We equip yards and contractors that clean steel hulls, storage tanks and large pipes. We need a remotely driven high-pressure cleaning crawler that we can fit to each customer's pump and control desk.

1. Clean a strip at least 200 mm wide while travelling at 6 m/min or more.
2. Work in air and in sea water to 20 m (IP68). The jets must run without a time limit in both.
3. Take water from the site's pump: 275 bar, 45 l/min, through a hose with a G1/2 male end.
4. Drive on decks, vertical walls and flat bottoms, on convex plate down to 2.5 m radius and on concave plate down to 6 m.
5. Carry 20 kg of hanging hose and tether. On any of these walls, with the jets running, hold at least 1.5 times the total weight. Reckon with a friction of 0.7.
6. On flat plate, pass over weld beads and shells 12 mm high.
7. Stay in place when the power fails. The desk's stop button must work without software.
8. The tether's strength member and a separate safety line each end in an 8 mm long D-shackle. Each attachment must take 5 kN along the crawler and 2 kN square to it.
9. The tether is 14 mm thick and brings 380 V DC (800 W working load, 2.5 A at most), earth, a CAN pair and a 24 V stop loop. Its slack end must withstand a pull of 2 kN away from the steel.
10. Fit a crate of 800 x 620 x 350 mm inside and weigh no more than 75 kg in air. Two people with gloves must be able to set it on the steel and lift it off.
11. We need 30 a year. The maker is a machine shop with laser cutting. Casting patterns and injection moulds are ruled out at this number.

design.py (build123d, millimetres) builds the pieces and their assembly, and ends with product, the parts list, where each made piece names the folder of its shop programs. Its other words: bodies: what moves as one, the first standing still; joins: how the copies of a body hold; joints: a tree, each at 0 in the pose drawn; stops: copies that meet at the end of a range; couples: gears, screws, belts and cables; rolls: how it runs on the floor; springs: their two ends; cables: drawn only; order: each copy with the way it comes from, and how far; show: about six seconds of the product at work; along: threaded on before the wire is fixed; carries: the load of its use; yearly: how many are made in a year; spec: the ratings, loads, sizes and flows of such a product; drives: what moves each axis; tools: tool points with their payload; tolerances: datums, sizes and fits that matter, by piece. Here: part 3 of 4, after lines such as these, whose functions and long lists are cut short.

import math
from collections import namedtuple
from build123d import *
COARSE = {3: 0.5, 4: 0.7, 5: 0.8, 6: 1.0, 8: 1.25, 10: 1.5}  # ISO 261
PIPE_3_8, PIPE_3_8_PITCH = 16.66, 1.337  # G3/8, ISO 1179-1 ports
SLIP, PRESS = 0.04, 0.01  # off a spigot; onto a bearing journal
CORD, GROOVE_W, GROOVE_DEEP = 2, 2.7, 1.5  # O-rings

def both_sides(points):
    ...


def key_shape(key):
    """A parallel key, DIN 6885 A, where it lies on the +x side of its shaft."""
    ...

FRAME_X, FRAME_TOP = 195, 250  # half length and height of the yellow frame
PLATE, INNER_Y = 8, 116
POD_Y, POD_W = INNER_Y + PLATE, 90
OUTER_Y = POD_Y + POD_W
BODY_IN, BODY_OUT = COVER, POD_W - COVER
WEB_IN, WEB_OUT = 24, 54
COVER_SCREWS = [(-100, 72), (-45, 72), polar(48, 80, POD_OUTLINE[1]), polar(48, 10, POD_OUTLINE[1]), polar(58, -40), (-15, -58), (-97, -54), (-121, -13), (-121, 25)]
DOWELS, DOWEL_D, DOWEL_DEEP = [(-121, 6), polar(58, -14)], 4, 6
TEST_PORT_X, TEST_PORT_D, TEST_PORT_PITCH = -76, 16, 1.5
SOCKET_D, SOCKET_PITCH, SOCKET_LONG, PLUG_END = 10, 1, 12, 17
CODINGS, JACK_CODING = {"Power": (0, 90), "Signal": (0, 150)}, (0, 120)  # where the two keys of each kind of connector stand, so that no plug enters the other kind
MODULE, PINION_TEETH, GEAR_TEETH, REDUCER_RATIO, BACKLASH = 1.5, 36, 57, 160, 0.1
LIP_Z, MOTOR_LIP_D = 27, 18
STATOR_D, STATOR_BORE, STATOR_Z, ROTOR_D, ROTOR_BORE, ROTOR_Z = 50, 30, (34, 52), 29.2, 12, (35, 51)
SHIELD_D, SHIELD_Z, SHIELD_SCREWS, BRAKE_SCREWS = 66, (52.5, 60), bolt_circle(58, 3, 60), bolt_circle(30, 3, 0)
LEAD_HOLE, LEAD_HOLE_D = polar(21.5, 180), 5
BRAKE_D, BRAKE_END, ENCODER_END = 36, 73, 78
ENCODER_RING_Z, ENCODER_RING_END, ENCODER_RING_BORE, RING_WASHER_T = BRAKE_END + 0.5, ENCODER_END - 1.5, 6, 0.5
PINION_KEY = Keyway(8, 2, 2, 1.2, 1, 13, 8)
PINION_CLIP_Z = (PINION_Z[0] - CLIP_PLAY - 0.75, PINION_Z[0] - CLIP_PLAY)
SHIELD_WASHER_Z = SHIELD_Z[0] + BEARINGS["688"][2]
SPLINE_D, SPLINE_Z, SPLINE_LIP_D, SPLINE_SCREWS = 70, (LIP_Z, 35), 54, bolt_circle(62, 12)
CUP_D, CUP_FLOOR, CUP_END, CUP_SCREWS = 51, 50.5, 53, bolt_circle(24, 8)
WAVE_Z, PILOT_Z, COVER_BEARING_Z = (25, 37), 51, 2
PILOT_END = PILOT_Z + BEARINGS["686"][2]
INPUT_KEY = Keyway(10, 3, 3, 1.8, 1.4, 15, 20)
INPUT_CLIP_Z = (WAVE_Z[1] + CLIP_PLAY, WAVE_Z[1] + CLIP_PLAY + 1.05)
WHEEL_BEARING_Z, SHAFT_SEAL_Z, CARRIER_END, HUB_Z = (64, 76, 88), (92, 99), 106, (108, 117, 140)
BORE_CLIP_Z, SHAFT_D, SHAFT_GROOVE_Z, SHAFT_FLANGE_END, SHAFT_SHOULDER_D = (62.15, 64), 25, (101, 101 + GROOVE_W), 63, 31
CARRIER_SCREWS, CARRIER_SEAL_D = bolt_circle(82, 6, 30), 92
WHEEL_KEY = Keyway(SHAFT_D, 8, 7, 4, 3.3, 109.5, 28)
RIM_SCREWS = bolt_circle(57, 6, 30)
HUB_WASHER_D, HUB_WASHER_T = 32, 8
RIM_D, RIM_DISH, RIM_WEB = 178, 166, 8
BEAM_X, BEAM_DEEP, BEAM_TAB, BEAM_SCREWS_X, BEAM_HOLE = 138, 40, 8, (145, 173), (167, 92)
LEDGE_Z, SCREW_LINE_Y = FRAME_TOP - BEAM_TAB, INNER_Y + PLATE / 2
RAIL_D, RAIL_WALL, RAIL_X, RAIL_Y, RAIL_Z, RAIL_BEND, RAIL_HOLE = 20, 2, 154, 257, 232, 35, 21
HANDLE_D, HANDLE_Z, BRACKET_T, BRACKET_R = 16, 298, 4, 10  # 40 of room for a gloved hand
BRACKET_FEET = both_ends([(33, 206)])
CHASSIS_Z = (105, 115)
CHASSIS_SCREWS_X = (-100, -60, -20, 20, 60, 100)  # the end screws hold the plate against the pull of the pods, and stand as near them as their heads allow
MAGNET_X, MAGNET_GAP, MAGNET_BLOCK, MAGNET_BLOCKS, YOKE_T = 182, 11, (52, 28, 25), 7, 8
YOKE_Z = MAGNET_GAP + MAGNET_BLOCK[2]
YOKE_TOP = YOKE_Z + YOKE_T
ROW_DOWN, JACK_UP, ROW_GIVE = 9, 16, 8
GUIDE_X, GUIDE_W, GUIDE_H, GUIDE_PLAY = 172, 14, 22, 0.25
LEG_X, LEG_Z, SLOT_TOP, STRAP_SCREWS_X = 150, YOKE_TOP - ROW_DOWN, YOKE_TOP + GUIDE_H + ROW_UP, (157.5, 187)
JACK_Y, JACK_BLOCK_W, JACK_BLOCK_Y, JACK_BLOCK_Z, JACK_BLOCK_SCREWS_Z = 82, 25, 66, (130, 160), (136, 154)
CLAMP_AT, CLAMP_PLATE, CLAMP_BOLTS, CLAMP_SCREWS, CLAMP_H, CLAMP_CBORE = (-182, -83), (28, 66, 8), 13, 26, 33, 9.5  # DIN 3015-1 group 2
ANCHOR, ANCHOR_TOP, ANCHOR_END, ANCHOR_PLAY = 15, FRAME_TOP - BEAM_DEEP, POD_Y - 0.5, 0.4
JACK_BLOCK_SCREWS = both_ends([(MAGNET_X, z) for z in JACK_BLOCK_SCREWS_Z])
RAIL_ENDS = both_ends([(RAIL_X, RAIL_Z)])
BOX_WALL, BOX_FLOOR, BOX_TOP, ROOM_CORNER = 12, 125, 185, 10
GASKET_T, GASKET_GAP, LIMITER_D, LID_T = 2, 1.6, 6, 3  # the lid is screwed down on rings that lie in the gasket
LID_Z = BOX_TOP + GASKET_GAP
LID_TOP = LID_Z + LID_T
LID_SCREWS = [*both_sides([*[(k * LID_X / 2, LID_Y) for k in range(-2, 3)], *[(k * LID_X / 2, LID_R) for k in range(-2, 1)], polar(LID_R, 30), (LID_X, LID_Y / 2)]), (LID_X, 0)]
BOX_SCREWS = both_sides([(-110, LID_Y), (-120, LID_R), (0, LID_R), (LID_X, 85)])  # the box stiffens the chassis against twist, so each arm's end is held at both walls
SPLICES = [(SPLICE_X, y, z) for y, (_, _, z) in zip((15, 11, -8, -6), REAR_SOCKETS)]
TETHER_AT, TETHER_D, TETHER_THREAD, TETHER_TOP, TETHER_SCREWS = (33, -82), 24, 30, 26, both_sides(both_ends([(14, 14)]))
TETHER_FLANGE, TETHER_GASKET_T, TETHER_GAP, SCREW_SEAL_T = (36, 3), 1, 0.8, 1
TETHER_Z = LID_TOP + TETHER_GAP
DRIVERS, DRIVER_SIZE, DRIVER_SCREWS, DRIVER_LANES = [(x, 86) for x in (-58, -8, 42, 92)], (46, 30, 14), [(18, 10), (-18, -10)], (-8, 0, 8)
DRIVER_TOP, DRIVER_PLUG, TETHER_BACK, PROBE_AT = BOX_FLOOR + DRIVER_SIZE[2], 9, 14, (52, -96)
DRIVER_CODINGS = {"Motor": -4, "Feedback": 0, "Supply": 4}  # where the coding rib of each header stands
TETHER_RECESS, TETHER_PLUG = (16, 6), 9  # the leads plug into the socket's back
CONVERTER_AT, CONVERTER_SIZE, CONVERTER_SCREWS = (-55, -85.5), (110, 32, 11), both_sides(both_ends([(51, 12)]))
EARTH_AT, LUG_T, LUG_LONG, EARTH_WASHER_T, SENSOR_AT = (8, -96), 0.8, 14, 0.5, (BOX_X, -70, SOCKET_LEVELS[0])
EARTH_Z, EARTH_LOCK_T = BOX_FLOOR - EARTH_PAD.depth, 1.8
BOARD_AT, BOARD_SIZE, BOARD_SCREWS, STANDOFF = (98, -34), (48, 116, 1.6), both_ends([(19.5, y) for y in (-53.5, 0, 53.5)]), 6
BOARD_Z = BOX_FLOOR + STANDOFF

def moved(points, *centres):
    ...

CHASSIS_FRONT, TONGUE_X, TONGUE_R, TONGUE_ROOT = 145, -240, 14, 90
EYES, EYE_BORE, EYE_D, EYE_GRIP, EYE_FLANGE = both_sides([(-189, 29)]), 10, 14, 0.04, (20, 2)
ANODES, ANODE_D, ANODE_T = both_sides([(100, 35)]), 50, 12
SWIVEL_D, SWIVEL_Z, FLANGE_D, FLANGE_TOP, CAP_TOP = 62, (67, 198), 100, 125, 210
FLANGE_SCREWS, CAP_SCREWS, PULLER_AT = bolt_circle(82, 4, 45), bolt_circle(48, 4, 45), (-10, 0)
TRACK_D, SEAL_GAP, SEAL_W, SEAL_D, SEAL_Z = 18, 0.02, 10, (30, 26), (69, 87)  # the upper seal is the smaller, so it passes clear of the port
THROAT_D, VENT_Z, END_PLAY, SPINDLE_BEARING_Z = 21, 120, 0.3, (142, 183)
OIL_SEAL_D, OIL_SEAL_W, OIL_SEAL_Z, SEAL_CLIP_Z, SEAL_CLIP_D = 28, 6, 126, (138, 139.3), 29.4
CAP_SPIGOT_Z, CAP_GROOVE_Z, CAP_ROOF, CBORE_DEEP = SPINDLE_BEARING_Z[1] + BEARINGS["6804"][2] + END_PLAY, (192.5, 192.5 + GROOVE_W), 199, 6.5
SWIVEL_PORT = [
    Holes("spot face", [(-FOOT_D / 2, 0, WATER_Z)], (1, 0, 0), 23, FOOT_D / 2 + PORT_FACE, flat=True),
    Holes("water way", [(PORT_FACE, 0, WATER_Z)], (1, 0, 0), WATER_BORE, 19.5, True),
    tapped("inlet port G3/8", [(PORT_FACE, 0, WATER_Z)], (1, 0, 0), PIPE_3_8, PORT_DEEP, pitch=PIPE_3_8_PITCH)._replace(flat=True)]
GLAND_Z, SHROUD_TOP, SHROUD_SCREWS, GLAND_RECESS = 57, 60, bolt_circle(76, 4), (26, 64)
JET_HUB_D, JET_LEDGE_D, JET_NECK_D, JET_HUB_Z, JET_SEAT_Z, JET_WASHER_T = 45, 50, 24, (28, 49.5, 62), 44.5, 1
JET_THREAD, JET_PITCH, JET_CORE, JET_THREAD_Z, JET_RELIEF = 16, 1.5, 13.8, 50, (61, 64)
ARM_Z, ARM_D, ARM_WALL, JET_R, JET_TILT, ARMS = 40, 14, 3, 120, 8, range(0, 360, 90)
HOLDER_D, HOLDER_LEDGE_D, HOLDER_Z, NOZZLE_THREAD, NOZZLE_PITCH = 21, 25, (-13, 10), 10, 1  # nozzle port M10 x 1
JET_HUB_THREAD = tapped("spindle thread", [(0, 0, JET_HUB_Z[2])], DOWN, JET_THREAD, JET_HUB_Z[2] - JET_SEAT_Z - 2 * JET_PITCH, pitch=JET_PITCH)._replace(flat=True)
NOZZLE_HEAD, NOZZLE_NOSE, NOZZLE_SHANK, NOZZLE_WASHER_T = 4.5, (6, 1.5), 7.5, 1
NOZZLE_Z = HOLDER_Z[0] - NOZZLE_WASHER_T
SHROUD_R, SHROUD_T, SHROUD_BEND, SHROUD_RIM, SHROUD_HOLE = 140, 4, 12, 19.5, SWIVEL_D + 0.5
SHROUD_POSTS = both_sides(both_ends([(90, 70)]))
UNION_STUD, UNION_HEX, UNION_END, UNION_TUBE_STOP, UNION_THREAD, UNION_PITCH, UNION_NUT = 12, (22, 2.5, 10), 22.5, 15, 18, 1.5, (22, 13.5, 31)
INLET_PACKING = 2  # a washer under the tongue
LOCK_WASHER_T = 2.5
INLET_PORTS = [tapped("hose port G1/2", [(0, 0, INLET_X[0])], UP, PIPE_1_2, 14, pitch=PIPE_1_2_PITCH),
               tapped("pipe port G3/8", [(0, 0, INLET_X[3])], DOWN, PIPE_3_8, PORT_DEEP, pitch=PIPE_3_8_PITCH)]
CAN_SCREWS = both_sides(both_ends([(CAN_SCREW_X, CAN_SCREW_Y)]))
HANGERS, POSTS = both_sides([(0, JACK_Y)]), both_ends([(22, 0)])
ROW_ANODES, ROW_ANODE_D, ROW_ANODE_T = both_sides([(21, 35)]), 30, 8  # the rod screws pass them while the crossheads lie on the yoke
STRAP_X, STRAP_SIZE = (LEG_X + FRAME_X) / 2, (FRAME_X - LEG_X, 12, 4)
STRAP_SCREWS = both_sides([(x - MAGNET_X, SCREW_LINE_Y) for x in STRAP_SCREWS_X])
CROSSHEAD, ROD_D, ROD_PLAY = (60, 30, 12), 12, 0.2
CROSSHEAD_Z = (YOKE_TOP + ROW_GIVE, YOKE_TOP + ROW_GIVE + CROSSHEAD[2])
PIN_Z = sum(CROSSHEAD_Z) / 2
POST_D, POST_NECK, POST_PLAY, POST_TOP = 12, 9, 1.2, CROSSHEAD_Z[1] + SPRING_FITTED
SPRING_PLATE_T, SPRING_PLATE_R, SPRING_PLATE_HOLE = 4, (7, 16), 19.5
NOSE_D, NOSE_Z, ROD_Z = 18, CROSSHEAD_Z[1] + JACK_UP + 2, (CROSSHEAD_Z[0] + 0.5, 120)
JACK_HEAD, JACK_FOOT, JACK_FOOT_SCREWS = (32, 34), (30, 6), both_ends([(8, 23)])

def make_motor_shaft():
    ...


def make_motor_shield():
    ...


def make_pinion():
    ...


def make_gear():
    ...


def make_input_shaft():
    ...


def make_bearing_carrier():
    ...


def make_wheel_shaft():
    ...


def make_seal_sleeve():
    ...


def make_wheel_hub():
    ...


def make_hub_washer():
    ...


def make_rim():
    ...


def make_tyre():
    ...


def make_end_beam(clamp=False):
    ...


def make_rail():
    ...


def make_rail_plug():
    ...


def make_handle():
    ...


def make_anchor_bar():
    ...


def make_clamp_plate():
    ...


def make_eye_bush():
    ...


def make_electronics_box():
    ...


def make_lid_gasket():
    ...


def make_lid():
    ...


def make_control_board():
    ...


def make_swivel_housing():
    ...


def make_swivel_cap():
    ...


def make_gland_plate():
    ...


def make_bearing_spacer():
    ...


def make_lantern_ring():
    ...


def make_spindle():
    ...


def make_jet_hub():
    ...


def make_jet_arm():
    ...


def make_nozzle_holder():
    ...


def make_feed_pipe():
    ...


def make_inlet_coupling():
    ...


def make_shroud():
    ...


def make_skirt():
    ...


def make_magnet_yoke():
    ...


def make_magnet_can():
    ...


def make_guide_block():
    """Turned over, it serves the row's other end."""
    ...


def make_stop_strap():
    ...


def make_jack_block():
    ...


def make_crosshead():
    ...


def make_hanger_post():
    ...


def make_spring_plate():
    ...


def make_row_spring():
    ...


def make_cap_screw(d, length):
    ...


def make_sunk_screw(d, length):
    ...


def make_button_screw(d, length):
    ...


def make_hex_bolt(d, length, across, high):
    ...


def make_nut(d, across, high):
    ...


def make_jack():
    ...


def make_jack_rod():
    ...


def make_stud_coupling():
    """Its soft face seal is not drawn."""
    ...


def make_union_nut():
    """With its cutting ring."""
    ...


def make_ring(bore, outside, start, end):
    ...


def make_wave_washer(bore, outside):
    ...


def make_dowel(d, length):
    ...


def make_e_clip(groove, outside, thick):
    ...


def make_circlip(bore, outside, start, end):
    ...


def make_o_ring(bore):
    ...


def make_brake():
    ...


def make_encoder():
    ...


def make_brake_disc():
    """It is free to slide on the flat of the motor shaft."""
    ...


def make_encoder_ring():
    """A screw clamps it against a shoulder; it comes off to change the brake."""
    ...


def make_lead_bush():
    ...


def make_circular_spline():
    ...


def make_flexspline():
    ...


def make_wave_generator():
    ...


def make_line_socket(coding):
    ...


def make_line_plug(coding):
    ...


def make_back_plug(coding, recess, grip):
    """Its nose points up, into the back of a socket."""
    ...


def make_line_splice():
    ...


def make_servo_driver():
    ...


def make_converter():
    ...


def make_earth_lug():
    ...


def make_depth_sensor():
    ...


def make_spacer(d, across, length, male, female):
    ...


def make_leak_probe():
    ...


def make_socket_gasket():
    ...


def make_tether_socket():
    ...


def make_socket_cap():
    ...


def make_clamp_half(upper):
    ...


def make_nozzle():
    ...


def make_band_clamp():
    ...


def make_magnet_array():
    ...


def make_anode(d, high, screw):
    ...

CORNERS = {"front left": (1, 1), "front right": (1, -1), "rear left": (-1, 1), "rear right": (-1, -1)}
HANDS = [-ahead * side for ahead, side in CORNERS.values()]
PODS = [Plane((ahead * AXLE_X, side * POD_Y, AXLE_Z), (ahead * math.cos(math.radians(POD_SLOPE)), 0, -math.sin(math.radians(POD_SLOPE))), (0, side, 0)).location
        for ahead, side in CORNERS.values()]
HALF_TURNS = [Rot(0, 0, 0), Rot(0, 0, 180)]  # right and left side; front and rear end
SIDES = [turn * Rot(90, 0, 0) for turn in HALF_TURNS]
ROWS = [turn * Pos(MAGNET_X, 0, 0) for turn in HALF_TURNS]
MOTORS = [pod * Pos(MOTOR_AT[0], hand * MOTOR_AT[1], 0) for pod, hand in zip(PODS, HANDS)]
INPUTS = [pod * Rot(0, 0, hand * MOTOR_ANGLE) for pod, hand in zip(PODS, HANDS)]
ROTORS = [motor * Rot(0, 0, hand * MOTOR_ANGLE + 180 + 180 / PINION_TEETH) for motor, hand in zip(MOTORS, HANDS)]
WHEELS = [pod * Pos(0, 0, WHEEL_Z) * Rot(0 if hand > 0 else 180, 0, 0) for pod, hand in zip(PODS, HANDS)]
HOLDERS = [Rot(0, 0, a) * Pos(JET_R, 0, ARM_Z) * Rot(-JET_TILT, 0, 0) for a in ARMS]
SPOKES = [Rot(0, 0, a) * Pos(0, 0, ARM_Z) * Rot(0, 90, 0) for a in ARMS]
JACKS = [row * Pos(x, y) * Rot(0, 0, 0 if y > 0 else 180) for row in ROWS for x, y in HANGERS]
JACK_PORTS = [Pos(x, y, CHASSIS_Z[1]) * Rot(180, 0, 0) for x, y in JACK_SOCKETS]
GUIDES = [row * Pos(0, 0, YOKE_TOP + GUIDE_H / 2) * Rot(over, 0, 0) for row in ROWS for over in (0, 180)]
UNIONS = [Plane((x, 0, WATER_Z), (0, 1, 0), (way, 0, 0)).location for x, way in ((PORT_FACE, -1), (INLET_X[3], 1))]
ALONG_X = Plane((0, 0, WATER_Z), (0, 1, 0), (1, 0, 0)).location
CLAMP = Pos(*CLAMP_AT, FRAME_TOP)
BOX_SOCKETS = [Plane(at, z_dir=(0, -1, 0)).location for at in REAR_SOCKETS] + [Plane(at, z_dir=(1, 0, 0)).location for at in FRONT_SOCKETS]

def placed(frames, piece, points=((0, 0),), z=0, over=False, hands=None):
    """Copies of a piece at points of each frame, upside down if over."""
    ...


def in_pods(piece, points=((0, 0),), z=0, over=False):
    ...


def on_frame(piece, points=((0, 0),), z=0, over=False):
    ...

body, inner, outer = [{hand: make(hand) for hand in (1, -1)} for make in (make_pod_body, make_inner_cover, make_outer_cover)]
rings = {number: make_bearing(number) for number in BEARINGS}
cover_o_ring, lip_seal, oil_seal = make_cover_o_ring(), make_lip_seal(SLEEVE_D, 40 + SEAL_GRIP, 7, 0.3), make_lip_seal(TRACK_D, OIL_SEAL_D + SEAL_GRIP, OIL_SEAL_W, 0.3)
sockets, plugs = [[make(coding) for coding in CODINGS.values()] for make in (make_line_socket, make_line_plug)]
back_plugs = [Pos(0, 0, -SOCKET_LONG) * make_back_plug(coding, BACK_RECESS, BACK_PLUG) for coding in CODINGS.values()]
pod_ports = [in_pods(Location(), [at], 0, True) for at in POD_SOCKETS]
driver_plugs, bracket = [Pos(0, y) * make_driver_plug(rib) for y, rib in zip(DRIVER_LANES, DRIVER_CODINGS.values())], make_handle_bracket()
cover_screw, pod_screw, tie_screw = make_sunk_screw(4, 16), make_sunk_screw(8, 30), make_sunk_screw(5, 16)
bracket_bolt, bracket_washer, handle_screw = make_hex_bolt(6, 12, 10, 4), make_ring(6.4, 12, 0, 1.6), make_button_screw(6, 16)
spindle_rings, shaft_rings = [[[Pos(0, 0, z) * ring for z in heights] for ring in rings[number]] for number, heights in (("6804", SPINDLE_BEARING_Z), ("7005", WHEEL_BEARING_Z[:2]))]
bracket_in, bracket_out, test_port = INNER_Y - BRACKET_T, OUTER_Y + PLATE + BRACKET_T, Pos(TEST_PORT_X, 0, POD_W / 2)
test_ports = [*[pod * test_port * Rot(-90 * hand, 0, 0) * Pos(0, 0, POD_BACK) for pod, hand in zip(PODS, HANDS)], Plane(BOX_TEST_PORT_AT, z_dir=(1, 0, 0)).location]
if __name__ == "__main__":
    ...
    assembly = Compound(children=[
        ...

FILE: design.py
        *placed(SIDES, make_cap_screw(5, 20), [(x, sum(CHASSIS_Z) / 2) for x in CHASSIS_SCREWS_X], POD_Y),  # Side plate screw
        *placed(HALF_TURNS[::-1], make_rail(), z=RAIL_Z),  # Rail
        *placed(SIDES, make_rail_plug(), RAIL_ENDS, POD_Y),  # Rail plug
        *placed(SIDES, make_sunk_screw(6, 20), RAIL_ENDS, INNER_Y, True),  # Rail screw
        *placed(SIDES, bracket, z=bracket_in),  # Handle bracket
        *placed(SIDES, bracket, z=OUTER_Y + PLATE),  # Handle bracket
        *placed(SIDES, bracket_washer, BRACKET_FEET, bracket_in, True),  # Bracket washer
        *placed(SIDES, bracket_washer, BRACKET_FEET, bracket_out),  # Bracket washer
        *placed(SIDES, bracket_bolt, BRACKET_FEET, bracket_in - 1.6, True),  # Bracket bolt
        *placed(SIDES, bracket_bolt, BRACKET_FEET, bracket_out + 1.6),  # Bracket bolt
        *placed(SIDES, make_handle(), [(0, HANDLE_Z)], INNER_Y),  # Handle
        *placed(SIDES, handle_screw, [(0, HANDLE_Z)], bracket_in, True),  # Handle screw
        *placed(SIDES, handle_screw, [(0, HANDLE_Z)], bracket_out),  # Handle screw
        make_end_beam(),  # Front beam-1
        HALF_TURNS[1] * make_end_beam(clamp=True),  # Rear beam-1
        *placed(HALF_TURNS, make_button_screw(4, 16), both_sides([(x, SCREW_LINE_Y) for x in BEAM_SCREWS_X]), FRAME_TOP),  # Beam screw
        Pos(CLAMP_AT[0], 0, ANCHOR_TOP - ANCHOR / 2) * make_anchor_bar(),  # Anchor bar-1
        CLAMP * make_clamp_plate(),  # Clamp plate-1
        *placed([CLAMP], make_cap_screw(5, 60), both_sides([(0, CLAMP_SCREWS)]), CLAMP_PLATE[2]),  # Clamp plate screw
        *placed([CLAMP], make_clamp_half(False), z=CLAMP_PLATE[2]),  # Lower clamp half
        *placed([CLAMP], make_clamp_half(True), z=CLAMP_PLATE[2] + CLAMP_H / 2),  # Upper clamp half
        *placed([CLAMP], make_cap_screw(6, 30), both_sides([(0, CLAMP_BOLTS)]), CLAMP_PLATE[2] + CLAMP_H - CLAMP_CBORE),  # Clamp bolt
        *on_frame(make_eye_bush(), EYES),  # Eye bush
        *on_frame(make_anode(ANODE_D, ANODE_T, 6), ANODES, CHASSIS_Z[0], True),  # Anode
        *on_frame(make_cap_screw(6, 20), ANODES, CHASSIS_Z[0] - ANODE_T, True),  # Anode screw

        make_electronics_box(),  # Electronics box-1
        *on_frame(make_cap_screw(5, 20), BOX_SCREWS, CHASSIS_Z[0], True),  # Box screw
        *on_frame(make_lid_gasket(), z=BOX_TOP - (GASKET_T - GASKET_GAP) / 2),  # Lid gasket
        *on_frame(make_ring(4.3, LIMITER_D, 0, GASKET_GAP), LID_SCREWS, BOX_TOP),  # Compression limiter
        *on_frame(make_lid(), z=LID_Z),  # Lid
        *on_frame(make_cap_screw(4, 12), LID_SCREWS, LID_TOP),  # Lid screw
        *on_frame(make_socket_gasket(), [TETHER_AT], LID_TOP - (TETHER_GASKET_T - TETHER_GAP) / 2),  # Socket gasket
        *on_frame(make_tether_socket(), [TETHER_AT], TETHER_Z),  # Tether socket
        *on_frame(make_ring(3.6, 7.5, 0, SCREW_SEAL_T), moved(TETHER_SCREWS, TETHER_AT), TETHER_Z + TETHER_FLANGE[1]),  # Screw seal
        *on_frame(make_button_screw(3, 8), moved(TETHER_SCREWS, TETHER_AT), TETHER_Z + TETHER_FLANGE[1] + SCREW_SEAL_T),  # Tether socket screw
        *on_frame(make_socket_cap(), [TETHER_AT], TETHER_Z),  # Socket cap
        *on_frame(make_back_plug(CODINGS["Power"], TETHER_RECESS, TETHER_PLUG), [TETHER_AT], TETHER_Z - TETHER_BACK),  # Tether back plug
        *on_frame(make_servo_driver(), DRIVERS, BOX_FLOOR),  # Servo driver
        *on_frame(driver_plugs[0], DRIVERS, DRIVER_TOP),  # Motor plug
        *on_frame(driver_plugs[1], DRIVERS, DRIVER_TOP),  # Feedback plug
        *on_frame(driver_plugs[2], DRIVERS, DRIVER_TOP),  # Supply plug
        *on_frame(make_cap_screw(3, 20), moved(DRIVER_SCREWS, *DRIVERS), DRIVER_TOP),  # Driver screw
        *on_frame(make_spacer(3, 5.5, STANDOFF, 5, 5.4), moved(BOARD_SCREWS, BOARD_AT), BOX_FLOOR),  # Standoff
        *on_frame(make_control_board(), [BOARD_AT], BOARD_Z),  # Control board
        *on_frame(make_button_screw(3, 6), moved(BOARD_SCREWS, BOARD_AT), BOARD_Z + BOARD_SIZE[2]),  # Board screw
        *on_frame(make_converter(), [CONVERTER_AT], BOX_FLOOR),  # Converter
        *on_frame(make_cap_screw(3, 16), moved(CONVERTER_SCREWS, CONVERTER_AT), BOX_FLOOR + CONVERTER_SIZE[2]),  # Converter screw
        *on_frame(make_ring(4.3, 8, 0, EARTH_WASHER_T), [EARTH_AT], EARTH_Z),  # Toothed washer
        *on_frame(make_earth_lug(), [EARTH_AT], EARTH_Z + EARTH_WASHER_T),  # Earth lug
        *on_frame(make_ring(4.4, 7.6, 0, EARTH_LOCK_T), [EARTH_AT], EARTH_Z + EARTH_WASHER_T + LUG_T),  # Earth lock washer
        *on_frame(make_cap_screw(4, 8), [EARTH_AT], EARTH_Z + EARTH_WASHER_T + LUG_T + EARTH_LOCK_T),  # Earth screw
        Plane(SENSOR_AT, z_dir=(1, 0, 0)).location * make_depth_sensor(),  # Depth sensor-1
        *on_frame(make_leak_probe(), [PROBE_AT], BOX_FLOOR),  # Leak probe
        *placed(pod_ports[0] + BOX_SOCKETS[0::2], sockets[0]),  # Power socket
        *placed(pod_ports[1] + BOX_SOCKETS[1::2], sockets[1]),  # Signal socket
        *placed(pod_ports[0] + BOX_SOCKETS[0::2], plugs[0]),  # Power plug
        *placed(pod_ports[1] + BOX_SOCKETS[1::2], plugs[1]),  # Signal plug
        *placed(pod_ports[0], back_plugs[0]),  # Power back plug
        *placed(pod_ports[1], back_plugs[1]),  # Signal back plug
        *placed([Plane(at, z_dir=(-1, 0, 0)).location for at in SPLICES], make_line_splice()),  # Line splice

        PODS[0] * body[-1],  # Front left pod body-1
        PODS[1] * body[1],  # Front right pod body-1
        PODS[2] * body[1],  # Rear left pod body-1
        PODS[3] * body[-1],  # Rear right pod body-1
        PODS[0] * inner[-1],  # Front left inner cover-1
        PODS[1] * inner[1],  # Front right inner cover-1
        PODS[2] * inner[1],  # Rear left inner cover-1
        PODS[3] * inner[-1],  # Rear right inner cover-1
        PODS[0] * outer[-1],  # Front left outer cover-1
        PODS[1] * outer[1],  # Front right outer cover-1
        PODS[2] * outer[1],  # Rear left outer cover-1
        PODS[3] * outer[-1],  # Rear right outer cover-1
        *[pod * Pos(0, 0, z) * Rot(0 if hand > 0 else 180, 0, 0) * cover_o_ring for z in (BODY_IN + GROOVE_DEEP / 2, BODY_OUT - GROOVE_DEEP / 2) for pod, hand in zip(PODS, HANDS)],  # Cover O-ring
        *in_pods(cover_screw, COVER_SCREWS, 0, True),  # Cover screw
        *in_pods(cover_screw, COVER_SCREWS, POD_W),  # Cover screw
        *in_pods(make_dowel(DOWEL_D, 12), DOWELS, BODY_IN + DOWEL_DEEP, True),  # Dowel
        *placed(test_ports, make_ring(16.7, 24, 0, 1.5)),  # Bonded seal
        *placed(test_ports, make_hex_bolt(TEST_PORT_D, 12, 19, 6), z=1.5),  # Test plug
        *placed(MOTORS, make_ring(STATOR_BORE, STATOR_D - SLIP, *STATOR_Z)),  # Motor stator
        *placed(ROTORS, make_ring(ROTOR_BORE, ROTOR_D, *ROTOR_Z)),  # Motor rotor
        *placed(ROTORS, make_motor_shaft()),  # Motor shaft
        *placed(ROTORS, rings["6900"][0], z=LIP_Z),  # Motor bearing inner ring
        *placed(MOTORS, rings["6900"][1], z=LIP_Z),  # Motor bearing outer ring
        *placed(ROTORS, rings["688"][0], z=SHIELD_Z[0]),  # Shield bearing inner ring
        *placed(MOTORS, rings["688"][1], z=SHIELD_Z[0]),  # Shield bearing outer ring
        *placed(MOTORS, make_wave_washer(12, 15.7), z=SHIELD_WASHER_Z),  # Shield wave washer
        *placed(MOTORS, make_motor_shield()),  # Motor shield
        *placed(MOTORS, make_cap_screw(3, 12), SHIELD_SCREWS, SHIELD_Z[1]),  # Shield screw
        *placed(MOTORS, make_lead_bush(), [LEAD_HOLE]),  # Lead bush
        *placed(MOTORS, make_brake()),  # Brake
        *placed(ROTORS, make_brake_disc()),  # Brake disc
        *placed(MOTORS, make_encoder()),  # Encoder
        *placed(ROTORS, make_encoder_ring()),  # Encoder ring
        *placed(ROTORS, make_ring(3.2, 7, 0, RING_WASHER_T), z=ENCODER_RING_END),  # Ring washer
        *placed(ROTORS, make_button_screw(3, 6), z=ENCODER_RING_END + RING_WASHER_T),  # Ring screw
        *placed(MOTORS, make_cap_screw(3, 25), BRAKE_SCREWS, ENCODER_END),  # Brake screw
        *placed(ROTORS, make_pinion()),  # Pinion
        *placed(ROTORS, key_shape(PINION_KEY)),  # Pinion key
        *placed(ROTORS, make_e_clip(6, 12, 0.7), z=PINION_CLIP_Z[1], over=True),  # Pinion clip
        *placed(INPUTS, make_input_shaft()),  # Input shaft
        *placed(INPUTS, make_gear()),  # Gear
        *placed(INPUTS, key_shape(INPUT_KEY)),  # Input key
        *placed(INPUTS, make_e_clip(8, 16, 1), z=INPUT_CLIP_Z[0]),  # Input clip
        *placed(INPUTS, rings["6900"][0], z=COVER_BEARING_Z),  # Input bearing inner ring
        *placed(PODS, rings["6900"][1], z=COVER_BEARING_Z),  # Input bearing outer ring
        *placed(INPUTS, rings["686"][0], z=PILOT_Z),  # Pilot bearing inner ring
        *placed(PODS, rings["686"][1], z=PILOT_Z),  # Pilot bearing outer ring
        *placed(PODS, make_wave_washer(10, 12.7), z=PILOT_END),  # Pilot wave washer
        *placed(INPUTS, make_wave_generator()),  # Wave generator
        *placed(PODS, make_circular_spline()),  # Circular spline
        *placed(PODS, make_cap_screw(3, 10), SPLINE_SCREWS, WEB_IN, True),  # Circular spline screw
        *placed(PODS, make_flexspline()),  # Flexspline
        *placed(PODS, make_cap_screw(5, 8), CUP_SCREWS, CUP_FLOOR, True),  # Flexspline screw
        *placed(PODS, make_bearing_carrier()),  # Bearing carrier
        *placed(PODS, make_o_ring(CARRIER_SEAL_D - CORD), z=POD_W - GROOVE_DEEP / 2),  # Carrier O-ring
        *placed(PODS, make_cap_screw(5, 16), CARRIER_SCREWS, BODY_OUT, True),  # Carrier screw
        *placed(PODS, make_wheel_shaft()),  # Wheel shaft
        *[pod * ring for pod in PODS for ring in shaft_rings[0]],  # Wheel bearing inner ring
        *[pod * ring for pod in PODS for ring in shaft_rings[1]],  # Wheel bearing outer ring
        *placed(PODS, make_circlip(42, 49.5, BORE_CLIP_Z[1] - 1.75, BORE_CLIP_Z[1])),  # Bore circlip
        *placed(PODS, make_o_ring(SHAFT_D - GROOVE_DEEP - CORD), z=sum(SHAFT_GROOVE_Z) / 2),  # Sleeve O-ring
        *placed(PODS, make_seal_sleeve()),  # Seal sleeve
        *[pod * Pos(0, 0, z) * lip_seal for pod in PODS for z in SHAFT_SEAL_Z],  # Shaft seal
        *placed(PODS, key_shape(WHEEL_KEY)),  # Wheel key
        *placed(PODS, make_wheel_hub()),  # Wheel hub
        *placed(PODS, make_hub_washer(), z=HUB_Z[2]),  # Hub washer
        *placed(PODS, make_sunk_screw(8, 25), z=HUB_Z[2] + HUB_WASHER_T),  # Hub screw
        *placed(WHEELS, make_rim()),  # Rim
        *placed(WHEELS, make_tyre()),  # Tyre
        *placed(PODS, make_cap_screw(6, 16), RIM_SCREWS, HUB_Z[1] + RIM_WEB),  # Rim screw

        make_swivel_housing(),  # Swivel housing-1
        *on_frame(make_cap_screw(6, 20), FLANGE_SCREWS, FLANGE_TOP),  # Swivel screw
        make_swivel_cap(),  # Swivel cap-1
        *on_frame(make_o_ring(32 - GROOVE_DEEP - CORD), z=sum(CAP_GROOVE_Z) / 2),  # Cap O-ring
        *on_frame(make_cap_screw(6, 16), CAP_SCREWS, CAP_TOP - CBORE_DEEP),  # Cap screw
        make_spindle(),  # Spindle-1
        *spindle_rings[0],  # Spindle bearing inner ring
        *spindle_rings[1],  # Spindle bearing outer ring
        make_bearing_spacer(),  # Bearing spacer-1
        *on_frame(oil_seal, z=OIL_SEAL_Z + OIL_SEAL_W, over=True),  # Spindle seal
        *on_frame(oil_seal, z=OIL_SEAL_Z + OIL_SEAL_W),  # Spindle seal
        make_circlip(23.6, SEAL_CLIP_D, SEAL_CLIP_Z[0], SEAL_CLIP_Z[0] + 1.2),  # Seal circlip-1
        *on_frame(make_ring(TRACK_D + SEAL_GAP, SEAL_D[0], 0, SEAL_W), z=SEAL_Z[0]),  # Lower gap seal
        *on_frame(make_ring(TRACK_D + SEAL_GAP, SEAL_D[1], 0, SEAL_W), z=SEAL_Z[1]),  # Upper gap seal
        make_lantern_ring(),  # Lantern ring-1
        make_gland_plate(),  # Gland plate-1
        *on_frame(make_cap_screw(6, 20), CAP_SCREWS, GLAND_Z, True),  # Gland screw
        make_shroud(),  # Shroud-1
        *on_frame(make_spacer(5, 8, CHASSIS_Z[0] - SHROUD_TOP, 8, 10), SHROUD_POSTS, CHASSIS_Z[0], True),  # Shroud post
        *on_frame(make_button_screw(5, 10), SHROUD_SCREWS + SHROUD_POSTS, SHROUD_TOP - SHROUD_T, True),  # Shroud screw
        make_skirt(),  # Skirt-1
        make_band_clamp(),  # Band clamp-1
        *on_frame(make_ring(8.2, 13.9, 0, JET_WASHER_T), z=JET_SEAT_Z),  # Jet hub washer
        make_jet_hub(),  # Jet hub-1
        *placed(SPOKES, make_jet_arm()),  # Jet arm
        *placed(HOLDERS, make_nozzle_holder()),  # Nozzle holder
        *placed(HOLDERS, make_ring(NOZZLE_THREAD + 0.2, 13.4, 0, NOZZLE_WASHER_T), z=NOZZLE_Z),  # Nozzle washer
        *placed(HOLDERS, make_nozzle(), z=NOZZLE_Z, over=True),  # Nozzle
        ALONG_X * make_feed_pipe(),  # Feed pipe-1
        *placed(UNIONS, make_stud_coupling()),  # Stud coupling
        *placed(UNIONS, make_union_nut()),  # Union nut
        ALONG_X * make_inlet_coupling(),  # Inlet coupling-1
        *on_frame(make_ring(10.5, 20, 0, INLET_PACKING), [(TONGUE_X, 0)], CHASSIS_Z[0], True),  # Packing washer
        *on_frame(make_ring(10.7, 16.6, 0, LOCK_WASHER_T), [(TONGUE_X, 0)], CHASSIS_Z[1]),  # Lock washer
        *on_frame(make_hex_bolt(10, 25, 16, 6.4), [(TONGUE_X, 0)], CHASSIS_Z[1] + LOCK_WASHER_T),  # Tongue bolt

        *placed(ROWS, make_magnet_yoke()),  # Magnet yoke
        *placed(ROWS, make_magnet_array(), z=MAGNET_GAP),  # Magnet array
        *placed(ROWS, make_magnet_can()),  # Magnet can
        *placed(GUIDES, make_guide_block()),  # Guide block
        *placed(ROWS, make_cap_screw(5, 40), CAN_SCREWS, YOKE_TOP + GUIDE_H),  # Can screw
        *placed(ROWS, make_anode(ROW_ANODE_D, ROW_ANODE_T, 5), ROW_ANODES, YOKE_TOP),  # Row anode
        *placed(ROWS, make_sunk_screw(5, 25), ROW_ANODES, YOKE_Z, True),  # Row anode screw
        *placed(ROWS, make_nut(5, 8, 4.7), ROW_ANODES, YOKE_TOP + ROW_ANODE_T),  # Row anode nut
        *placed(JACKS, make_hanger_post(), POSTS),  # Hanger post
        *placed(JACKS, tie_screw, POSTS, YOKE_Z, True),  # Post screw

        *placed(JACKS, make_crosshead()),  # Crosshead
        *placed(JACKS, make_row_spring(), z=CROSSHEAD_Z[1]),  # Row spring
        *placed(JACKS, make_spring_plate(), z=POST_TOP),  # Spring plate
        *placed(JACKS, make_button_screw(5, 12), POSTS, POST_TOP + SPRING_PLATE_T),  # Spring plate screw
        *placed(JACKS, make_jack_block()),  # Jack block
        *placed(SIDES, make_sunk_screw(6, 20), JACK_BLOCK_SCREWS, POD_Y),  # Jack block screw
        *placed(JACKS, make_jack()),  # Jack
        *placed(JACKS, make_jack_rod()),  # Jack rod
        *placed(JACKS, make_cap_screw(4, 14), JACK_FOOT_SCREWS, JACK_BLOCK_Z[1] + JACK_FOOT[1]),  # Jack screw
        *placed([jack * Pos(0, 0, PIN_Z) * Rot(90, 0, 0) for jack in JACKS], make_cap_screw(6, 30), z=CROSSHEAD[1] / 2),  # Rod screw
        *placed(JACK_PORTS, make_line_socket(JACK_CODING)),  # Jack socket
        *placed(JACK_PORTS, make_line_plug(JACK_CODING)),  # Jack plug
        *placed(ROWS, make_stop_strap(), both_sides([(STRAP_X - MAGNET_X, SCREW_LINE_Y)]), LEG_Z - STRAP_SIZE[2]),  # Stop strap
        *placed(ROWS, make_cap_screw(4, 12), STRAP_SCREWS, LEG_Z - STRAP_SIZE[2], True),  # Strap screw
    ])


# ================================================================ The product

def copies(name, count, group=0):
    """The names of one group of a piece's copies."""
    return [f"{name}-{group * count + k + 1}" for k in range(count)]


def one(name, group=0):
    return f"{name}-{group + 1}"


def put(names, way=None, travel=60, **more):
    step = {"put": [names] if isinstance(names, str) else names, **more}
    return step if way is None else {**step, "from": list(way), "travel": travel}


def group(name, *steps):
    return {"group": name, "steps": list(steps)}


def point(frame, x=0, y=0, z=0):
    return [round(v, 3) for v in (frame * Pos(x, y, z)).position]


def direction(frame, x=0, y=0, z=0):
    return [round(a - b, 3) for a, b in zip(point(frame, x, y, z), point(frame))]


def made(folder, material, finish, **more):
    return {"folder": folder, "material": material, "finish": finish, **more}


def bought(name, finish="stainless steel", **more):
    return {"bought": name, "finish": finish, **more}


def thread(male, d, pitch, start, end):
    return {"male": male, "d": d, "pitch": pitch, "from": list(start), "to": list(end)}


def threads_of(holes):
    return [thread(False, holes.d, holes.pitch, at, Vector(at) + Vector(holes.way) * holes.depth) for at in holes.at]


def close_places(points, z, zone):
    """The reamed holes of the dowels, on the drawing."""
    return {"general": "ISO 2768-mK", "features": [{"at": [round(x, 3), round(y, 3), z], "size": "H7", "position": zone} for x, y in points]}


ALU, STAINLESS, BRONZE, SHAFT_STEEL, GEAR_STEEL = "aluminium 6061-T6", "stainless steel 316", "phosphor bronze", "alloy steel 42CrMo4", "case-hardening steel 16MnCr5"
YELLOW, GREY, OLIVE, BRIGHT = "#fcc228 paint", "#8b939b paint", "#aaa56e paint", "stainless steel"
MOTOR = "frameless brushless motor 50 x 18, 48 V 150 W, 0.5 N m at 3000 rpm, 1.4 N m peak"
REDUCER = "strain wave reducer, high-torque component set of size 20, ratio 160, 52 N m rated, 120 repeated peak"
BRAKE, ENCODER = "spring-applied brake 36 x 13, 24 V 4 W, 0.4 N m", "magnetic ring encoder 36 x 5, 5 V, 4096 lines with Hall tracks"
CONNECTORS = {"Power": "underwater bulkhead connector M10 x 1, coding A, with its O-ring and both plugs, 8 poles, 5 A",
              "Signal": "underwater bulkhead connector M10 x 1, coding B, with its O-ring and both plugs, 12 poles, 1 A"}
JACK_CONNECTOR = "underwater bulkhead connector M10 x 1, coding C, with its O-ring and plug, 6 poles, 5 A"
JACK = "underwater linear actuator 48 V 30 W, self-locking worm and lead screw, 1500 N, 2500 N peak, 25 stroke, 5 mm/s, with load cell, encoder, CAN driver and safe torque off"
DRIVER = "servo driver 48 V 5 A, 15 A peak, CAN, safe torque off, brake switch with its own 24 V input, coded plugs"
TETHER, PIPE_CLAMP = "flanged underwater socket with its back plug, 8 poles, 600 V 10 A, earth pin bonded to its shell", "pipe clamp DIN 3015-1 group 2 for 14 mm"
UNION = "stud coupling ISO 8434-1 10 S x G3/8, 630 bar, with soft face seal, cutting ring and nut"
SCREWS = {  # A4-80; in metal they are set with medium thread locker, but for the earth screw
    "ISO4762": {"Side plate screw": "M5x20", "Clamp plate screw": "M5x60", "Clamp bolt": "M6x30", "Anode screw": "M6x20", "Box screw": "M5x20", "Lid screw": "M4x12",
                "Driver screw": "M3x20", "Shield screw": "M3x12", "Brake screw": "M3x25", "Carrier screw": "M5x16", "Gland screw": "M6x20",
                "Rim screw": "M6x16", "Swivel screw": "M6x20", "Cap screw": "M6x16", "Can screw": "M5x40", "Strap screw": "M4x12",
                "Converter screw": "M3x16", "Earth screw": "M4x8", "Jack screw": "M4x14", "Rod screw": "M6x30"},
    "ISO10642": {"Pod screw": "M8x30", "Rail screw": "M6x20", "Tie bar screw": "M5x16", "Cover screw": "M4x16", "Hub screw": "M8x25", "Jack block screw": "M6x20",
                 "Post screw": "M5x16", "Row anode screw": "M5x25"},
    "ISO7380": {"Beam screw": "M4x16", "Handle screw": "M6x16", "Tether socket screw": "M3x8", "Board screw": "M3x6", "Ring screw": "M3x6", "Shroud screw": "M5x10", "Spring plate screw": "M5x12"},
    "ISO4017": {"Bracket bolt": "M6x12", "Tongue bolt": "M10x25"}, "ISO7089": {"Bracket washer": "M6", "Packing washer": "M10", "Ring washer": "M3"},
    "ISO2338": {"Dowel": "4x12", "Pod dowel": "6x14", "Side plate dowel": "6x20"}, "ISO4032": {"Row anode nut": "M5"}, "DIN6799": {"Pinion clip": "6", "Input clip": "8"}}
BEARING_NAMES = {"Motor": "BEARING 6900", "Shield": "BEARING 688", "Input": "BEARING 6900", "Pilot": "BEARING 686", "Spindle": "BEARING 6804", "Wheel": "angular contact ball bearing 7005 B, 40 degrees, 25 x 47 x 12, 9.3 kN static, ground for pairing back to back"}
pieces = {
    "Chassis plate": made("chassis_plate", ALU, "aluminium"),
    "Inner side plate": made("inner_side_plate", ALU, YELLOW),
    "Outer side plate": made("outer_side_plate", ALU, YELLOW),
    "Side float": made("side_float", "foam", YELLOW),  # rigid closed-cell PVC buoyancy foam
    "Front beam": made("front_beam", "HDPE", "#fcc228 plastic"),
    "Rear beam": made("rear_beam", "HDPE", "#fcc228 plastic"),
    "Tie bar": made("tie_bar", STAINLESS, BRIGHT),
    "Rail": made("rail", STAINLESS, BRIGHT),
    "Rail plug": made("rail_plug", STAINLESS, BRIGHT),
    "Handle": made("handle", STAINLESS, BRIGHT),
    "Handle bracket": made("handle_bracket", STAINLESS, BRIGHT),
    "Clamp plate": made("clamp_plate", STAINLESS, BRIGHT),
    "Anchor bar": made("anchor_bar", ALU, "aluminium"),
    "Eye bush": made("eye_bush", STAINLESS, BRIGHT),
    "Electronics box": made("electronics_box", ALU, "aluminium"),
    "Lid gasket": made("lid_gasket", "silicone", "#a8321e rubber"),
    "Lid": made("lid", STAINLESS, BRIGHT),
    "Control board": made("control_board", "FR4", "green"),
    **{f"{corner.capitalize()} {piece}": made(f"{piece.replace(' ', '_')}_{'right' if hand > 0 else 'left'}_hand", ALU, OLIVE if "front" in corner else GREY)
       for corner, hand in zip(CORNERS, HANDS) for piece in ("pod body", "inner cover", "outer cover")},
    "Motor shaft": made("motor_shaft", SHAFT_STEEL, "steel"),
    "Motor shield": made("motor_shield", ALU, "aluminium"),
    "Pinion": made("pinion", GEAR_STEEL, "steel"),
    "Gear": made("gear", GEAR_STEEL, "steel"),
    "Input shaft": made("input_shaft", SHAFT_STEEL, "steel"),
    "Bearing carrier": made("bearing_carrier", ALU, "aluminium"),
    "Wheel shaft": made("wheel_shaft", STAINLESS, BRIGHT),
    "Seal sleeve": made("seal_sleeve", STAINLESS, "chrome"),
    "Wheel hub": made("wheel_hub", STAINLESS, BRIGHT),
    "Hub washer": made("hub_washer", STAINLESS, BRIGHT),
    "Rim": made("rim", ALU, "#5c5d5a paint"),
    "Tyre": made("tyre", "rubber NR", "black rubber"),
    "Swivel housing": made("swivel_housing", STAINLESS, BRIGHT, threads=threads_of(SWIVEL_PORT[2])),
    "Swivel cap": made("swivel_cap", STAINLESS, BRIGHT),
    "Gland plate": made("gland_plate", BRONZE, "bronze"),
    "Lantern ring": made("lantern_ring", BRONZE, "bronze"),
    "Bearing spacer": made("bearing_spacer", ALU, "aluminium"),
    "Spindle": made("spindle", STAINLESS, "chrome", threads=[thread(True, JET_THREAD, JET_PITCH, (0, 0, JET_THREAD_Z), (0, 0, JET_RELIEF[0]))]),
    "Jet hub": made("jet_hub", STAINLESS, BRIGHT, threads=threads_of(JET_HUB_THREAD)),
    "Jet arm": made("jet_arm", STAINLESS, BRIGHT),
    "Nozzle holder": made("nozzle_holder", STAINLESS, BRIGHT),
    "Feed pipe": made("feed_pipe", STAINLESS, BRIGHT),
    "Inlet coupling": made("inlet_coupling", STAINLESS, BRIGHT, threads=threads_of(INLET_PORTS[0]) + threads_of(INLET_PORTS[1])),
    "Shroud": made("shroud", "aluminium 5052-H32", "aluminium"),
    "Skirt": made("skirt", "rubber EPDM", "black rubber"),
    "Magnet yoke": made("magnet_yoke", "mild steel S235", YELLOW),
    "Magnet can": made("magnet_can", STAINLESS, BRIGHT),
    "Guide block": made("guide_block", ALU, "aluminium"),
    "Stop strap": made("stop_strap", STAINLESS, BRIGHT),
    "Jack block": made("jack_block", ALU, "aluminium"),
    "Crosshead": made("crosshead", ALU, "aluminium"),
    "Hanger post": made("hanger_post", STAINLESS, BRIGHT),
    "Spring plate": made("spring_plate", STAINLESS, BRIGHT),
    "Row spring": made("row_spring", "stainless steel 304", BRIGHT),
    **{name: bought(f"{standard} {size}", material=STAINLESS) for standard, sizes in SCREWS.items() for name, size in sizes.items()},
    **{name: bought(f"ISO4762 {size}", "blackened steel", material=SHAFT_STEEL)  # class 12.9, with thread locker; they lie dry inside the pod
       for name, size in (("Flexspline screw", "M5x8"), ("Circular spline screw", "M3x10"))},
    **{f"{name} bearing {ring} ring": bought(kind, "steel") for name, kind in BEARING_NAMES.items() for ring in ("inner", "outer")},
    **{name: bought(f"parallel key DIN 6885 A {key.width} x {key.high} x {key.length}", material=STAINLESS) for name, key in (("Pinion key", PINION_KEY), ("Input key", INPUT_KEY), ("Wheel key", WHEEL_KEY))},
    "Bore circlip": bought("circlip DIN 472 47 x 1.75", "blackened steel", material="spring steel", flexible=True),
    **{f"{name} wave washer": bought(f"wave washer for {d} mm bearings, free height 1.2", "steel", material="spring steel", flexible=True) for name, d in (("Shield", 16), ("Pilot", 13))},
    "Motor stator": bought(MOTOR, "copper", grams=125), "Motor rotor": bought(MOTOR, "steel", grams=55),
    "Brake": bought(BRAKE, "blackened steel", grams=65), "Brake disc": bought(BRAKE, "steel", grams=8),
    "Encoder": bought(ENCODER, "black plastic", grams=8), "Encoder ring": bought(ENCODER, "steel", grams=5),
    "Circular spline": bought(REDUCER, "steel", grams=105, threads=[thread(False, 3, COARSE[3], (*at, SPLINE_Z[0]), (*at, SPLINE_Z[1])) for at in SPLINE_SCREWS]),
    "Flexspline": bought(REDUCER, "steel", grams=40), "Wave generator": bought(REDUCER, "steel", grams=115),
    "Cover O-ring": bought("O-ring 158 x 2 NBR", "black rubber", material="rubber NBR"),
    "Carrier O-ring": bought("ORING 90x2", "black rubber", material="rubber NBR"),
    "Cap O-ring": bought("ORING 28.5x2", "black rubber", material="rubber NBR"),
    "Sleeve O-ring": bought("ORING 21.5x2", "black rubber", material="rubber NBR"),
    "Socket gasket": bought("flange gasket 36 x 36 x 1 NBR", "black rubber", material="rubber NBR"),
    "Shaft seal": bought("radial pressure lip seal 30 x 40 x 7 NBR, 10 bar", "black rubber", material="rubber NBR"),
    "Spindle seal": bought("radial pressure lip seal 18 x 28 x 6 FKM, 10 bar", "black rubber", material="rubber FKM"),
    "Seal circlip": bought("circlip DIN 472 28 x 1.2", "blackened steel", material="spring steel", flexible=True),
    **{f"{place} gap seal": bought(f"floating-ring gap seal {TRACK_D} x {d} x {SEAL_W}, tungsten carbide in a stainless case with its O-rings, 500 bar, 3000 rpm", grams=grams)
       for place, d, grams in zip(("Lower", "Upper"), SEAL_D, (45, 30))},
    "Stud coupling": bought(UNION, material=STAINLESS, threads=[thread(True, PIPE_3_8, PIPE_3_8_PITCH, (0, 0, 0), (0, 0, -UNION_STUD)),
                                                               thread(True, UNION_THREAD, UNION_PITCH, (0, 0, UNION_HEX[2]), (0, 0, UNION_END))]),
    "Union nut": bought(UNION, material=STAINLESS, threads=[thread(False, UNION_THREAD, UNION_PITCH, (0, 0, UNION_NUT[1]), (0, 0, UNION_END))]),
    "Jack": bought(JACK, "#353535 paint", grams=410), "Jack rod": bought(JACK, material=STAINLESS, grams=60),
    "Jack socket": bought(JACK_CONNECTOR, grams=14, threads=[thread(True, SOCKET_D, SOCKET_PITCH, (0, 0, 0), (0, 0, -SOCKET_LONG))]), "Jack plug": bought(JACK_CONNECTOR, grams=8),
    "Bonded seal": bought("bonded seal M16, stainless with an NBR lip", material=STAINLESS),
    "Screw seal": bought("bonded seal M3, stainless with an NBR lip", material=STAINLESS),
    "Jet hub washer": bought("sealing washer DIN 7603 A 8 x 14 x 1", "copper", material="copper"),
    "Nozzle washer": bought("sealing washer DIN 7603 A 10 x 13.5 x 1, ground to 0.6 to 1.0 to turn the fan square", "copper", material="copper"),
    "Compression limiter": bought("spacer ring 4.3 x 6 x 1.6", material=STAINLESS),
    "Lock washer": bought("pair of wedge-lock washers M10, 10.7 x 16.6 x 2.5", material=STAINLESS),
    "Test plug": bought("hexagon screw plug M16 x 1.5", material=STAINLESS, threads=[thread(True, TEST_PORT_D, TEST_PORT_PITCH, (0, 0, 0), (0, 0, -12))]),
    **{f"{kind} socket": bought(name, grams=14, threads=[thread(True, SOCKET_D, SOCKET_PITCH, (0, 0, 0), (0, 0, -SOCKET_LONG))]) for kind, name in CONNECTORS.items()},
    **{f"{kind} plug": bought(name, grams=8) for kind, name in CONNECTORS.items()},
    **{f"{kind} back plug": bought(name, "black plastic", grams=1) for kind, name in CONNECTORS.items()},
    "Servo driver": bought(DRIVER, "dark blue paint", grams=45), **{f"{kind} plug": bought(DRIVER, "white plastic", grams=1) for kind in DRIVER_CODINGS},
    "Tether back plug": bought(TETHER, "black plastic", grams=6),
    "Tether socket": bought(TETHER, grams=120, threads=[thread(True, TETHER_THREAD, 2, (0, 0, TETHER_TOP), (0, 0, 8))]),
    "Socket cap": bought("protective screw cap M30 x 2 with strap", "#353535 plastic", material="PA6", grams=14, threads=[thread(False, TETHER_THREAD, 2, (0, 0, 10), (0, 0, TETHER_TOP))]),
    "Standoff": bought("hexagon spacer M3 x 6, male and female", "brass", material="brass C360", threads=[thread(True, 3, COARSE[3], (0, 0, 0), (0, 0, -5)), thread(False, 3, COARSE[3], (0, 0, STANDOFF), (0, 0, 0.6))]),
    "Shroud post": bought("hexagon spacer M5 x 45, male and female", material=STAINLESS,
                          threads=[thread(True, 5, COARSE[5], (0, 0, 0), (0, 0, -8)), thread(False, 5, COARSE[5], (0, 0, 45), (0, 0, 35))]),
    "Converter": bought("isolated two-way DC/DC converter 380 V to 48 V, 850 W, fused, cooled through its base", "black plastic", grams=140),
    "Earth lug": bought("ring cable lug M4 for 1.5 mm2", "tin", material="copper"),
    "Toothed washer": bought("toothed lock washer DIN 6797 A 4.3", material=STAINLESS),
    "Earth lock washer": bought("pair of wedge-lock washers M4, 4.4 x 7.6 x 1.8", material=STAINLESS),
    "Line splice": bought("moulded in-line cable splice 9 x 24, up to 12 cores", "black rubber", grams=4),
    "Depth sensor": bought("pressure sensor M10 x 1 with its O-ring, 10 bar, 3.3 V", "#353535 paint", grams=12, threads=[thread(True, SOCKET_D, SOCKET_PITCH, (0, 0, 0), (0, 0, -SOCKET_LONG))]),
    "Lead bush": bought("cable bush 3.4 x 5", "black rubber", material="rubber NBR"),
    "Leak probe": bought("self-adhesive leak probe, 3.3 V", "blue plastic", grams=3),
    "Lower clamp half": bought(PIPE_CLAMP, "#2f6652 plastic", material="PP"), "Upper clamp half": bought(PIPE_CLAMP, "#2f6652 plastic", material="PP"),
    "Nozzle": bought("flat-fan jet nozzle M10 x 1, 40 degrees, equivalent orifice 1.1 mm, 500 bar", material=STAINLESS, threads=[thread(True, NOZZLE_THREAD, NOZZLE_PITCH, (0, 0, 0), (0, 0, -NOZZLE_SHANK))]),
    "Band clamp": bought("worm drive hose clip 280 to 300 x 9", material=STAINLESS, flexible=True),
    "Magnet array": bought("Halbach array of seven N52 magnet blocks 52 x 28 x 25, epoxy coated", "dark grey paint", grams=1910),
    "Anode": bought("zinc disc anode 50 x 12", "zinc", material="zinc"),
    "Row anode": bought("zinc disc anode 30 x 8", "zinc", material="zinc"),
}

bodies, joints, couples, drives, stops, springs = {"frame": ["Chassis plate-1"]}, [], [], [], [], []
joins = [  # the welds are TIG
    *[[one("Rail", k // 2), one("Rail plug", k), "weld"] for k in range(4)],
    *[[one("Jet arm", k), other, "weld"] for k in range(4) for other in ("Jet hub-1", one("Nozzle holder", k))],
    *[[one("Magnet array", r), one("Magnet yoke", r), "glue"] for r in range(2)],
    *[[bush, "Chassis plate-1", "press"] for bush in copies("Eye bush", 2)],
    *[[one("Pod dowel", k), one("Inner side plate", k // 4), "press"] for k in range(8)],
    *[[one("Side plate dowel", k), one("Inner side plate", k // 2), "press"] for k in range(4)],
    *[[nut, "Feed pipe-1", "crimp"] for nut in copies("Union nut", 2)],  # the cutting rings bite into the tube
    *[[ring, "Spindle-1", "press"] for ring in copies("Spindle bearing inner ring", 2)],
    *[[seal, "Swivel housing-1", "press"] for seal in copies("Spindle seal", 2)],
    ["Leak probe-1", "Electronics box-1", "glue"], ["Band clamp-1", "Skirt-1", "clamp"], ["Skirt-1", "Shroud-1", "clamp"]]


def bearing(name, k, count=1, place=0):
    return [one(f"{name} bearing {ring} ring", k * count + place) for ring in ("inner", "outer")]


def connectors(*numbers):
    return [one(name, n) for n in numbers for name in (f"{kind} {part}" for kind in CODINGS for part in ("socket", "plug"))]


def pod_steps(k, corner):
    """One pod, built on the bench."""
    a = lambda name: one(name, k)
    outside, inside = direction(PODS[k], z=1), direction(PODS[k], z=-1)
    housing, inner_cover, outer_cover = [f"{corner.capitalize()} {piece}-1" for piece in ("pod body", "inner cover", "outer cover")]
    return group(
        f"{corner} pod",
        put(housing), put(copies("Dowel", 2, k), inside, 15),
        put(a("Circular spline"), outside), put(copies("Circular spline screw", len(SPLINE_SCREWS), k), inside, 30), put(a("Motor stator"), outside),
        group(f"{corner} motor shaft", put(a("Motor shaft")), put(a("Motor rotor"), outside), put(bearing("Shield", k), outside, 35), put(bearing("Motor", k), inside, 35),
              put(a("Pinion key"), direction(ROTORS[k], x=1), 20)),
        put(f"@{corner} motor shaft", outside, 80), put(a("Shield wave washer"), outside, 35),
        put(a("Motor shield"), outside, 35), put(copies("Shield screw", 3, k), outside, 40), put(a("Lead bush"), outside, 35),
        put([a("Brake"), a("Brake disc")], outside, 30), put([a("Encoder"), a("Encoder ring")], outside, 20), put(copies("Brake screw", 3, k), outside, 35),
        put(a("Ring washer"), outside, 20), put(a("Ring screw"), outside, 20),
        put(a("Pinion"), inside, 25), put(a("Pinion clip"), path=[direction(ROTORS[k], x=-12), direction(PODS[k], z=-20)]),
        group(f"{corner} output",
              put(a("Bearing carrier")),
              group(f"{corner} wheel shaft", put(a("Wheel shaft")), put(bearing("Wheel", k, 2, 0), outside, 80), put(bearing("Wheel", k, 2, 1), outside, 70),
                    put(a("Sleeve O-ring"), outside, 45), put(a("Seal sleeve"), outside), put(a("Pilot wave washer"), inside, 15)),
              put(f"@{corner} wheel shaft", inside, 100), put(a("Bore circlip"), inside, 30),
              *[put(seal, outside, 50) for seal in copies("Shaft seal", 2, k)],
              put(a("Flexspline"), inside, 20), put(copies("Flexspline screw", len(CUP_SCREWS), k), inside, 40),
              group(f"{corner} outer cover", put(outer_cover), put(a("Carrier O-ring"), outside, 10)),
              put(f"@{corner} outer cover", inside, 70), put(copies("Carrier screw", 6, k), inside, 80)),
        group(f"{corner} input shaft", put(a("Input shaft")), put(a("Input key"), direction(INPUTS[k], x=1), 20), put(a("Gear"), outside, 50), put(a("Wave generator"), outside, 40),
              put(a("Input clip"), direction(INPUTS[k], x=-1), 40), put(bearing("Pilot", k), outside, 15), put(bearing("Input", k), inside, 15)),
        # the gears are shut in first, with no lead near them
        group(f"{corner} inner cover", put(inner_cover), put(connectors(k), inside, 20), put(f"@{corner} input shaft", outside, 15)),
        put(a("Cover O-ring"), inside, 15), put(f"@{corner} inner cover", inside), put(copies("Cover screw", 9, k), inside, 25),
        # the leads are plugged in from the open motor room, in full view; the flexspline then slides over the wave generator while the motor is turned slowly
        put([a(f"{kind} back plug") for kind in CODINGS], outside, 80),
        put(one("Cover O-ring", 4 + k), outside, 10), put(f"@{corner} output", outside, 70), put(copies("Cover screw", 9, 4 + k), outside, 25),
        put(a("Bonded seal"), direction(PODS[k], y=HANDS[k]), 10), put(a("Test plug"), direction(PODS[k], y=HANDS[k]), 20))


for k, corner in enumerate(CORNERS):
    a = lambda name: one(name, k)
    wheel, reducer, motor, housing = f"{corner} wheel", f"{corner} reducer input", f"{corner} motor", f"{corner.capitalize()} pod body-1"
    bodies[wheel] = [*map(a, ("Wheel shaft", "Flexspline", "Pilot bearing outer ring", "Pilot wave washer", "Sleeve O-ring", "Seal sleeve",
                             "Wheel key", "Wheel hub", "Hub washer", "Hub screw", "Rim", "Tyre")),
                     *copies("Wheel bearing inner ring", 2, k), *copies("Flexspline screw", len(CUP_SCREWS), k), *copies("Rim screw", 6, k)]
    bodies[reducer] = [*map(a, ("Input shaft", "Gear", "Input key", "Input clip", "Wave generator", "Input bearing inner ring", "Pilot bearing inner ring"))]
    bodies[motor] = [*map(a, ("Motor shaft", "Motor rotor", "Pinion", "Pinion key", "Pinion clip", "Brake disc", "Encoder ring", "Ring washer", "Ring screw", "Motor bearing inner ring", "Shield bearing inner ring"))]
    joints += [{"name": name, "type": "hinge", "on": "frame", "moves": name, "at": point(frame, z=z), "axis": [0, 1, 0]}
               for name, frame, z in ((wheel, PODS[k], WHEEL_BEARING_Z[1]), (reducer, PODS[k], WAVE_Z[0]), (motor, MOTORS[k], STATOR_Z[0]))]
    couples += [{"follows": reducer, "drive": wheel, "ratio": -REDUCER_RATIO, "between": [a("Wave generator"), a("Flexspline")], "unit": True},
                {"follows": motor, "drive": reducer, "ratio": -GEAR_TEETH / PINION_TEETH, "between": [a("Pinion"), a("Gear")]}]
    drives.append({"joint": wheel, "by": [a("Motor stator"), a("Motor rotor")], "rated": 52, "peak": 110, "speed": 70, "brake": True})
    joins += [[a("Tyre"), a("Rim"), "overmould"], [a("Motor stator"), housing, "glue"], [a("Lead bush"), a("Motor shield"), "press"],
              [a("Motor rotor"), a("Motor shaft"), "glue"],
              *[[pin, housing, "press"] for pin in copies("Dowel", 2, k)],
              *[[a(name), a("Motor shaft"), "press"] for name in ("Motor bearing inner ring", "Shield bearing inner ring")],
              *[[a(name), a("Input shaft"), "press"] for name in ("Input bearing inner ring", "Pilot bearing inner ring")],
              *[[ring, a("Wheel shaft"), "press"] for ring in copies("Wheel bearing inner ring", 2, k)],
              *[[seal, a("Bearing carrier"), "press"] for seal in copies("Shaft seal", 2, k)]]

bodies["jet rotor"] = ["Spindle-1", "Jet hub washer-1", "Jet hub-1", *copies("Spindle bearing inner ring", 2),
                       *[copy for name in ("Jet arm", "Nozzle holder", "Nozzle washer", "Nozzle") for copy in copies(name, len(ARMS))]]
joints.append({"name": "jet rotor", "type": "hinge", "on": "frame", "moves": "jet rotor", "at": [0, 0, SPINDLE_BEARING_Z[0]], "axis": [0, 0, 1], "holds_by": "load"})

for r, end in enumerate(("front", "rear")):
    row, jacks = f"{end} magnets", f"{end} jacks"
    bodies[jacks] = [copy for name in ("Jack rod", "Crosshead", "Rod screw") for copy in copies(name, 2, r)]
    bodies[row] = [*[one(name, r) for name in ("Magnet yoke", "Magnet array", "Magnet can")],
                   *[copy for name in ("Guide block", "Spring plate", "Row spring", "Row anode", "Row anode screw", "Row anode nut") for copy in copies(name, 2, r)],
                   *[copy for name in ("Can screw", "Hanger post", "Post screw", "Spring plate screw") for copy in copies(name, 4, r)]]
    joints += [{"name": jacks, "type": "slide", "on": "frame", "moves": jacks, "at": point(ROWS[r], z=NOSE_Z), "axis": [0, 0, 1], "range": [-ROW_DOWN, JACK_UP]},
               {"name": row, "type": "slide", "on": jacks, "moves": row, "at": point(ROWS[r], z=PIN_Z), "axis": [0, 0, 1], "range": [0, ROW_GIVE], "holds_by": "load"}]
    drives.append({"joint": jacks, "by": [one("Jack", 2 * r), one("Jack rod", 2 * r)], "rated": 3000, "peak": 5000, "speed": 5, "brake": True})  # the row's two jacks, in step
    stops += [{"joint": row, "at": 0, "between": [one("Hanger post", 4 * r), one("Crosshead", 2 * r)]},
              {"joint": row, "at": ROW_GIVE, "between": [one("Magnet yoke", r), one("Crosshead", 2 * r)]}]
    springs += [{"copy": one("Row spring", k), "from": [jacks, point(JACKS[k], z=CROSSHEAD_Z[1])], "to": [row, point(JACKS[k], z=POST_TOP)]} for k in (2 * r, 2 * r + 1)]
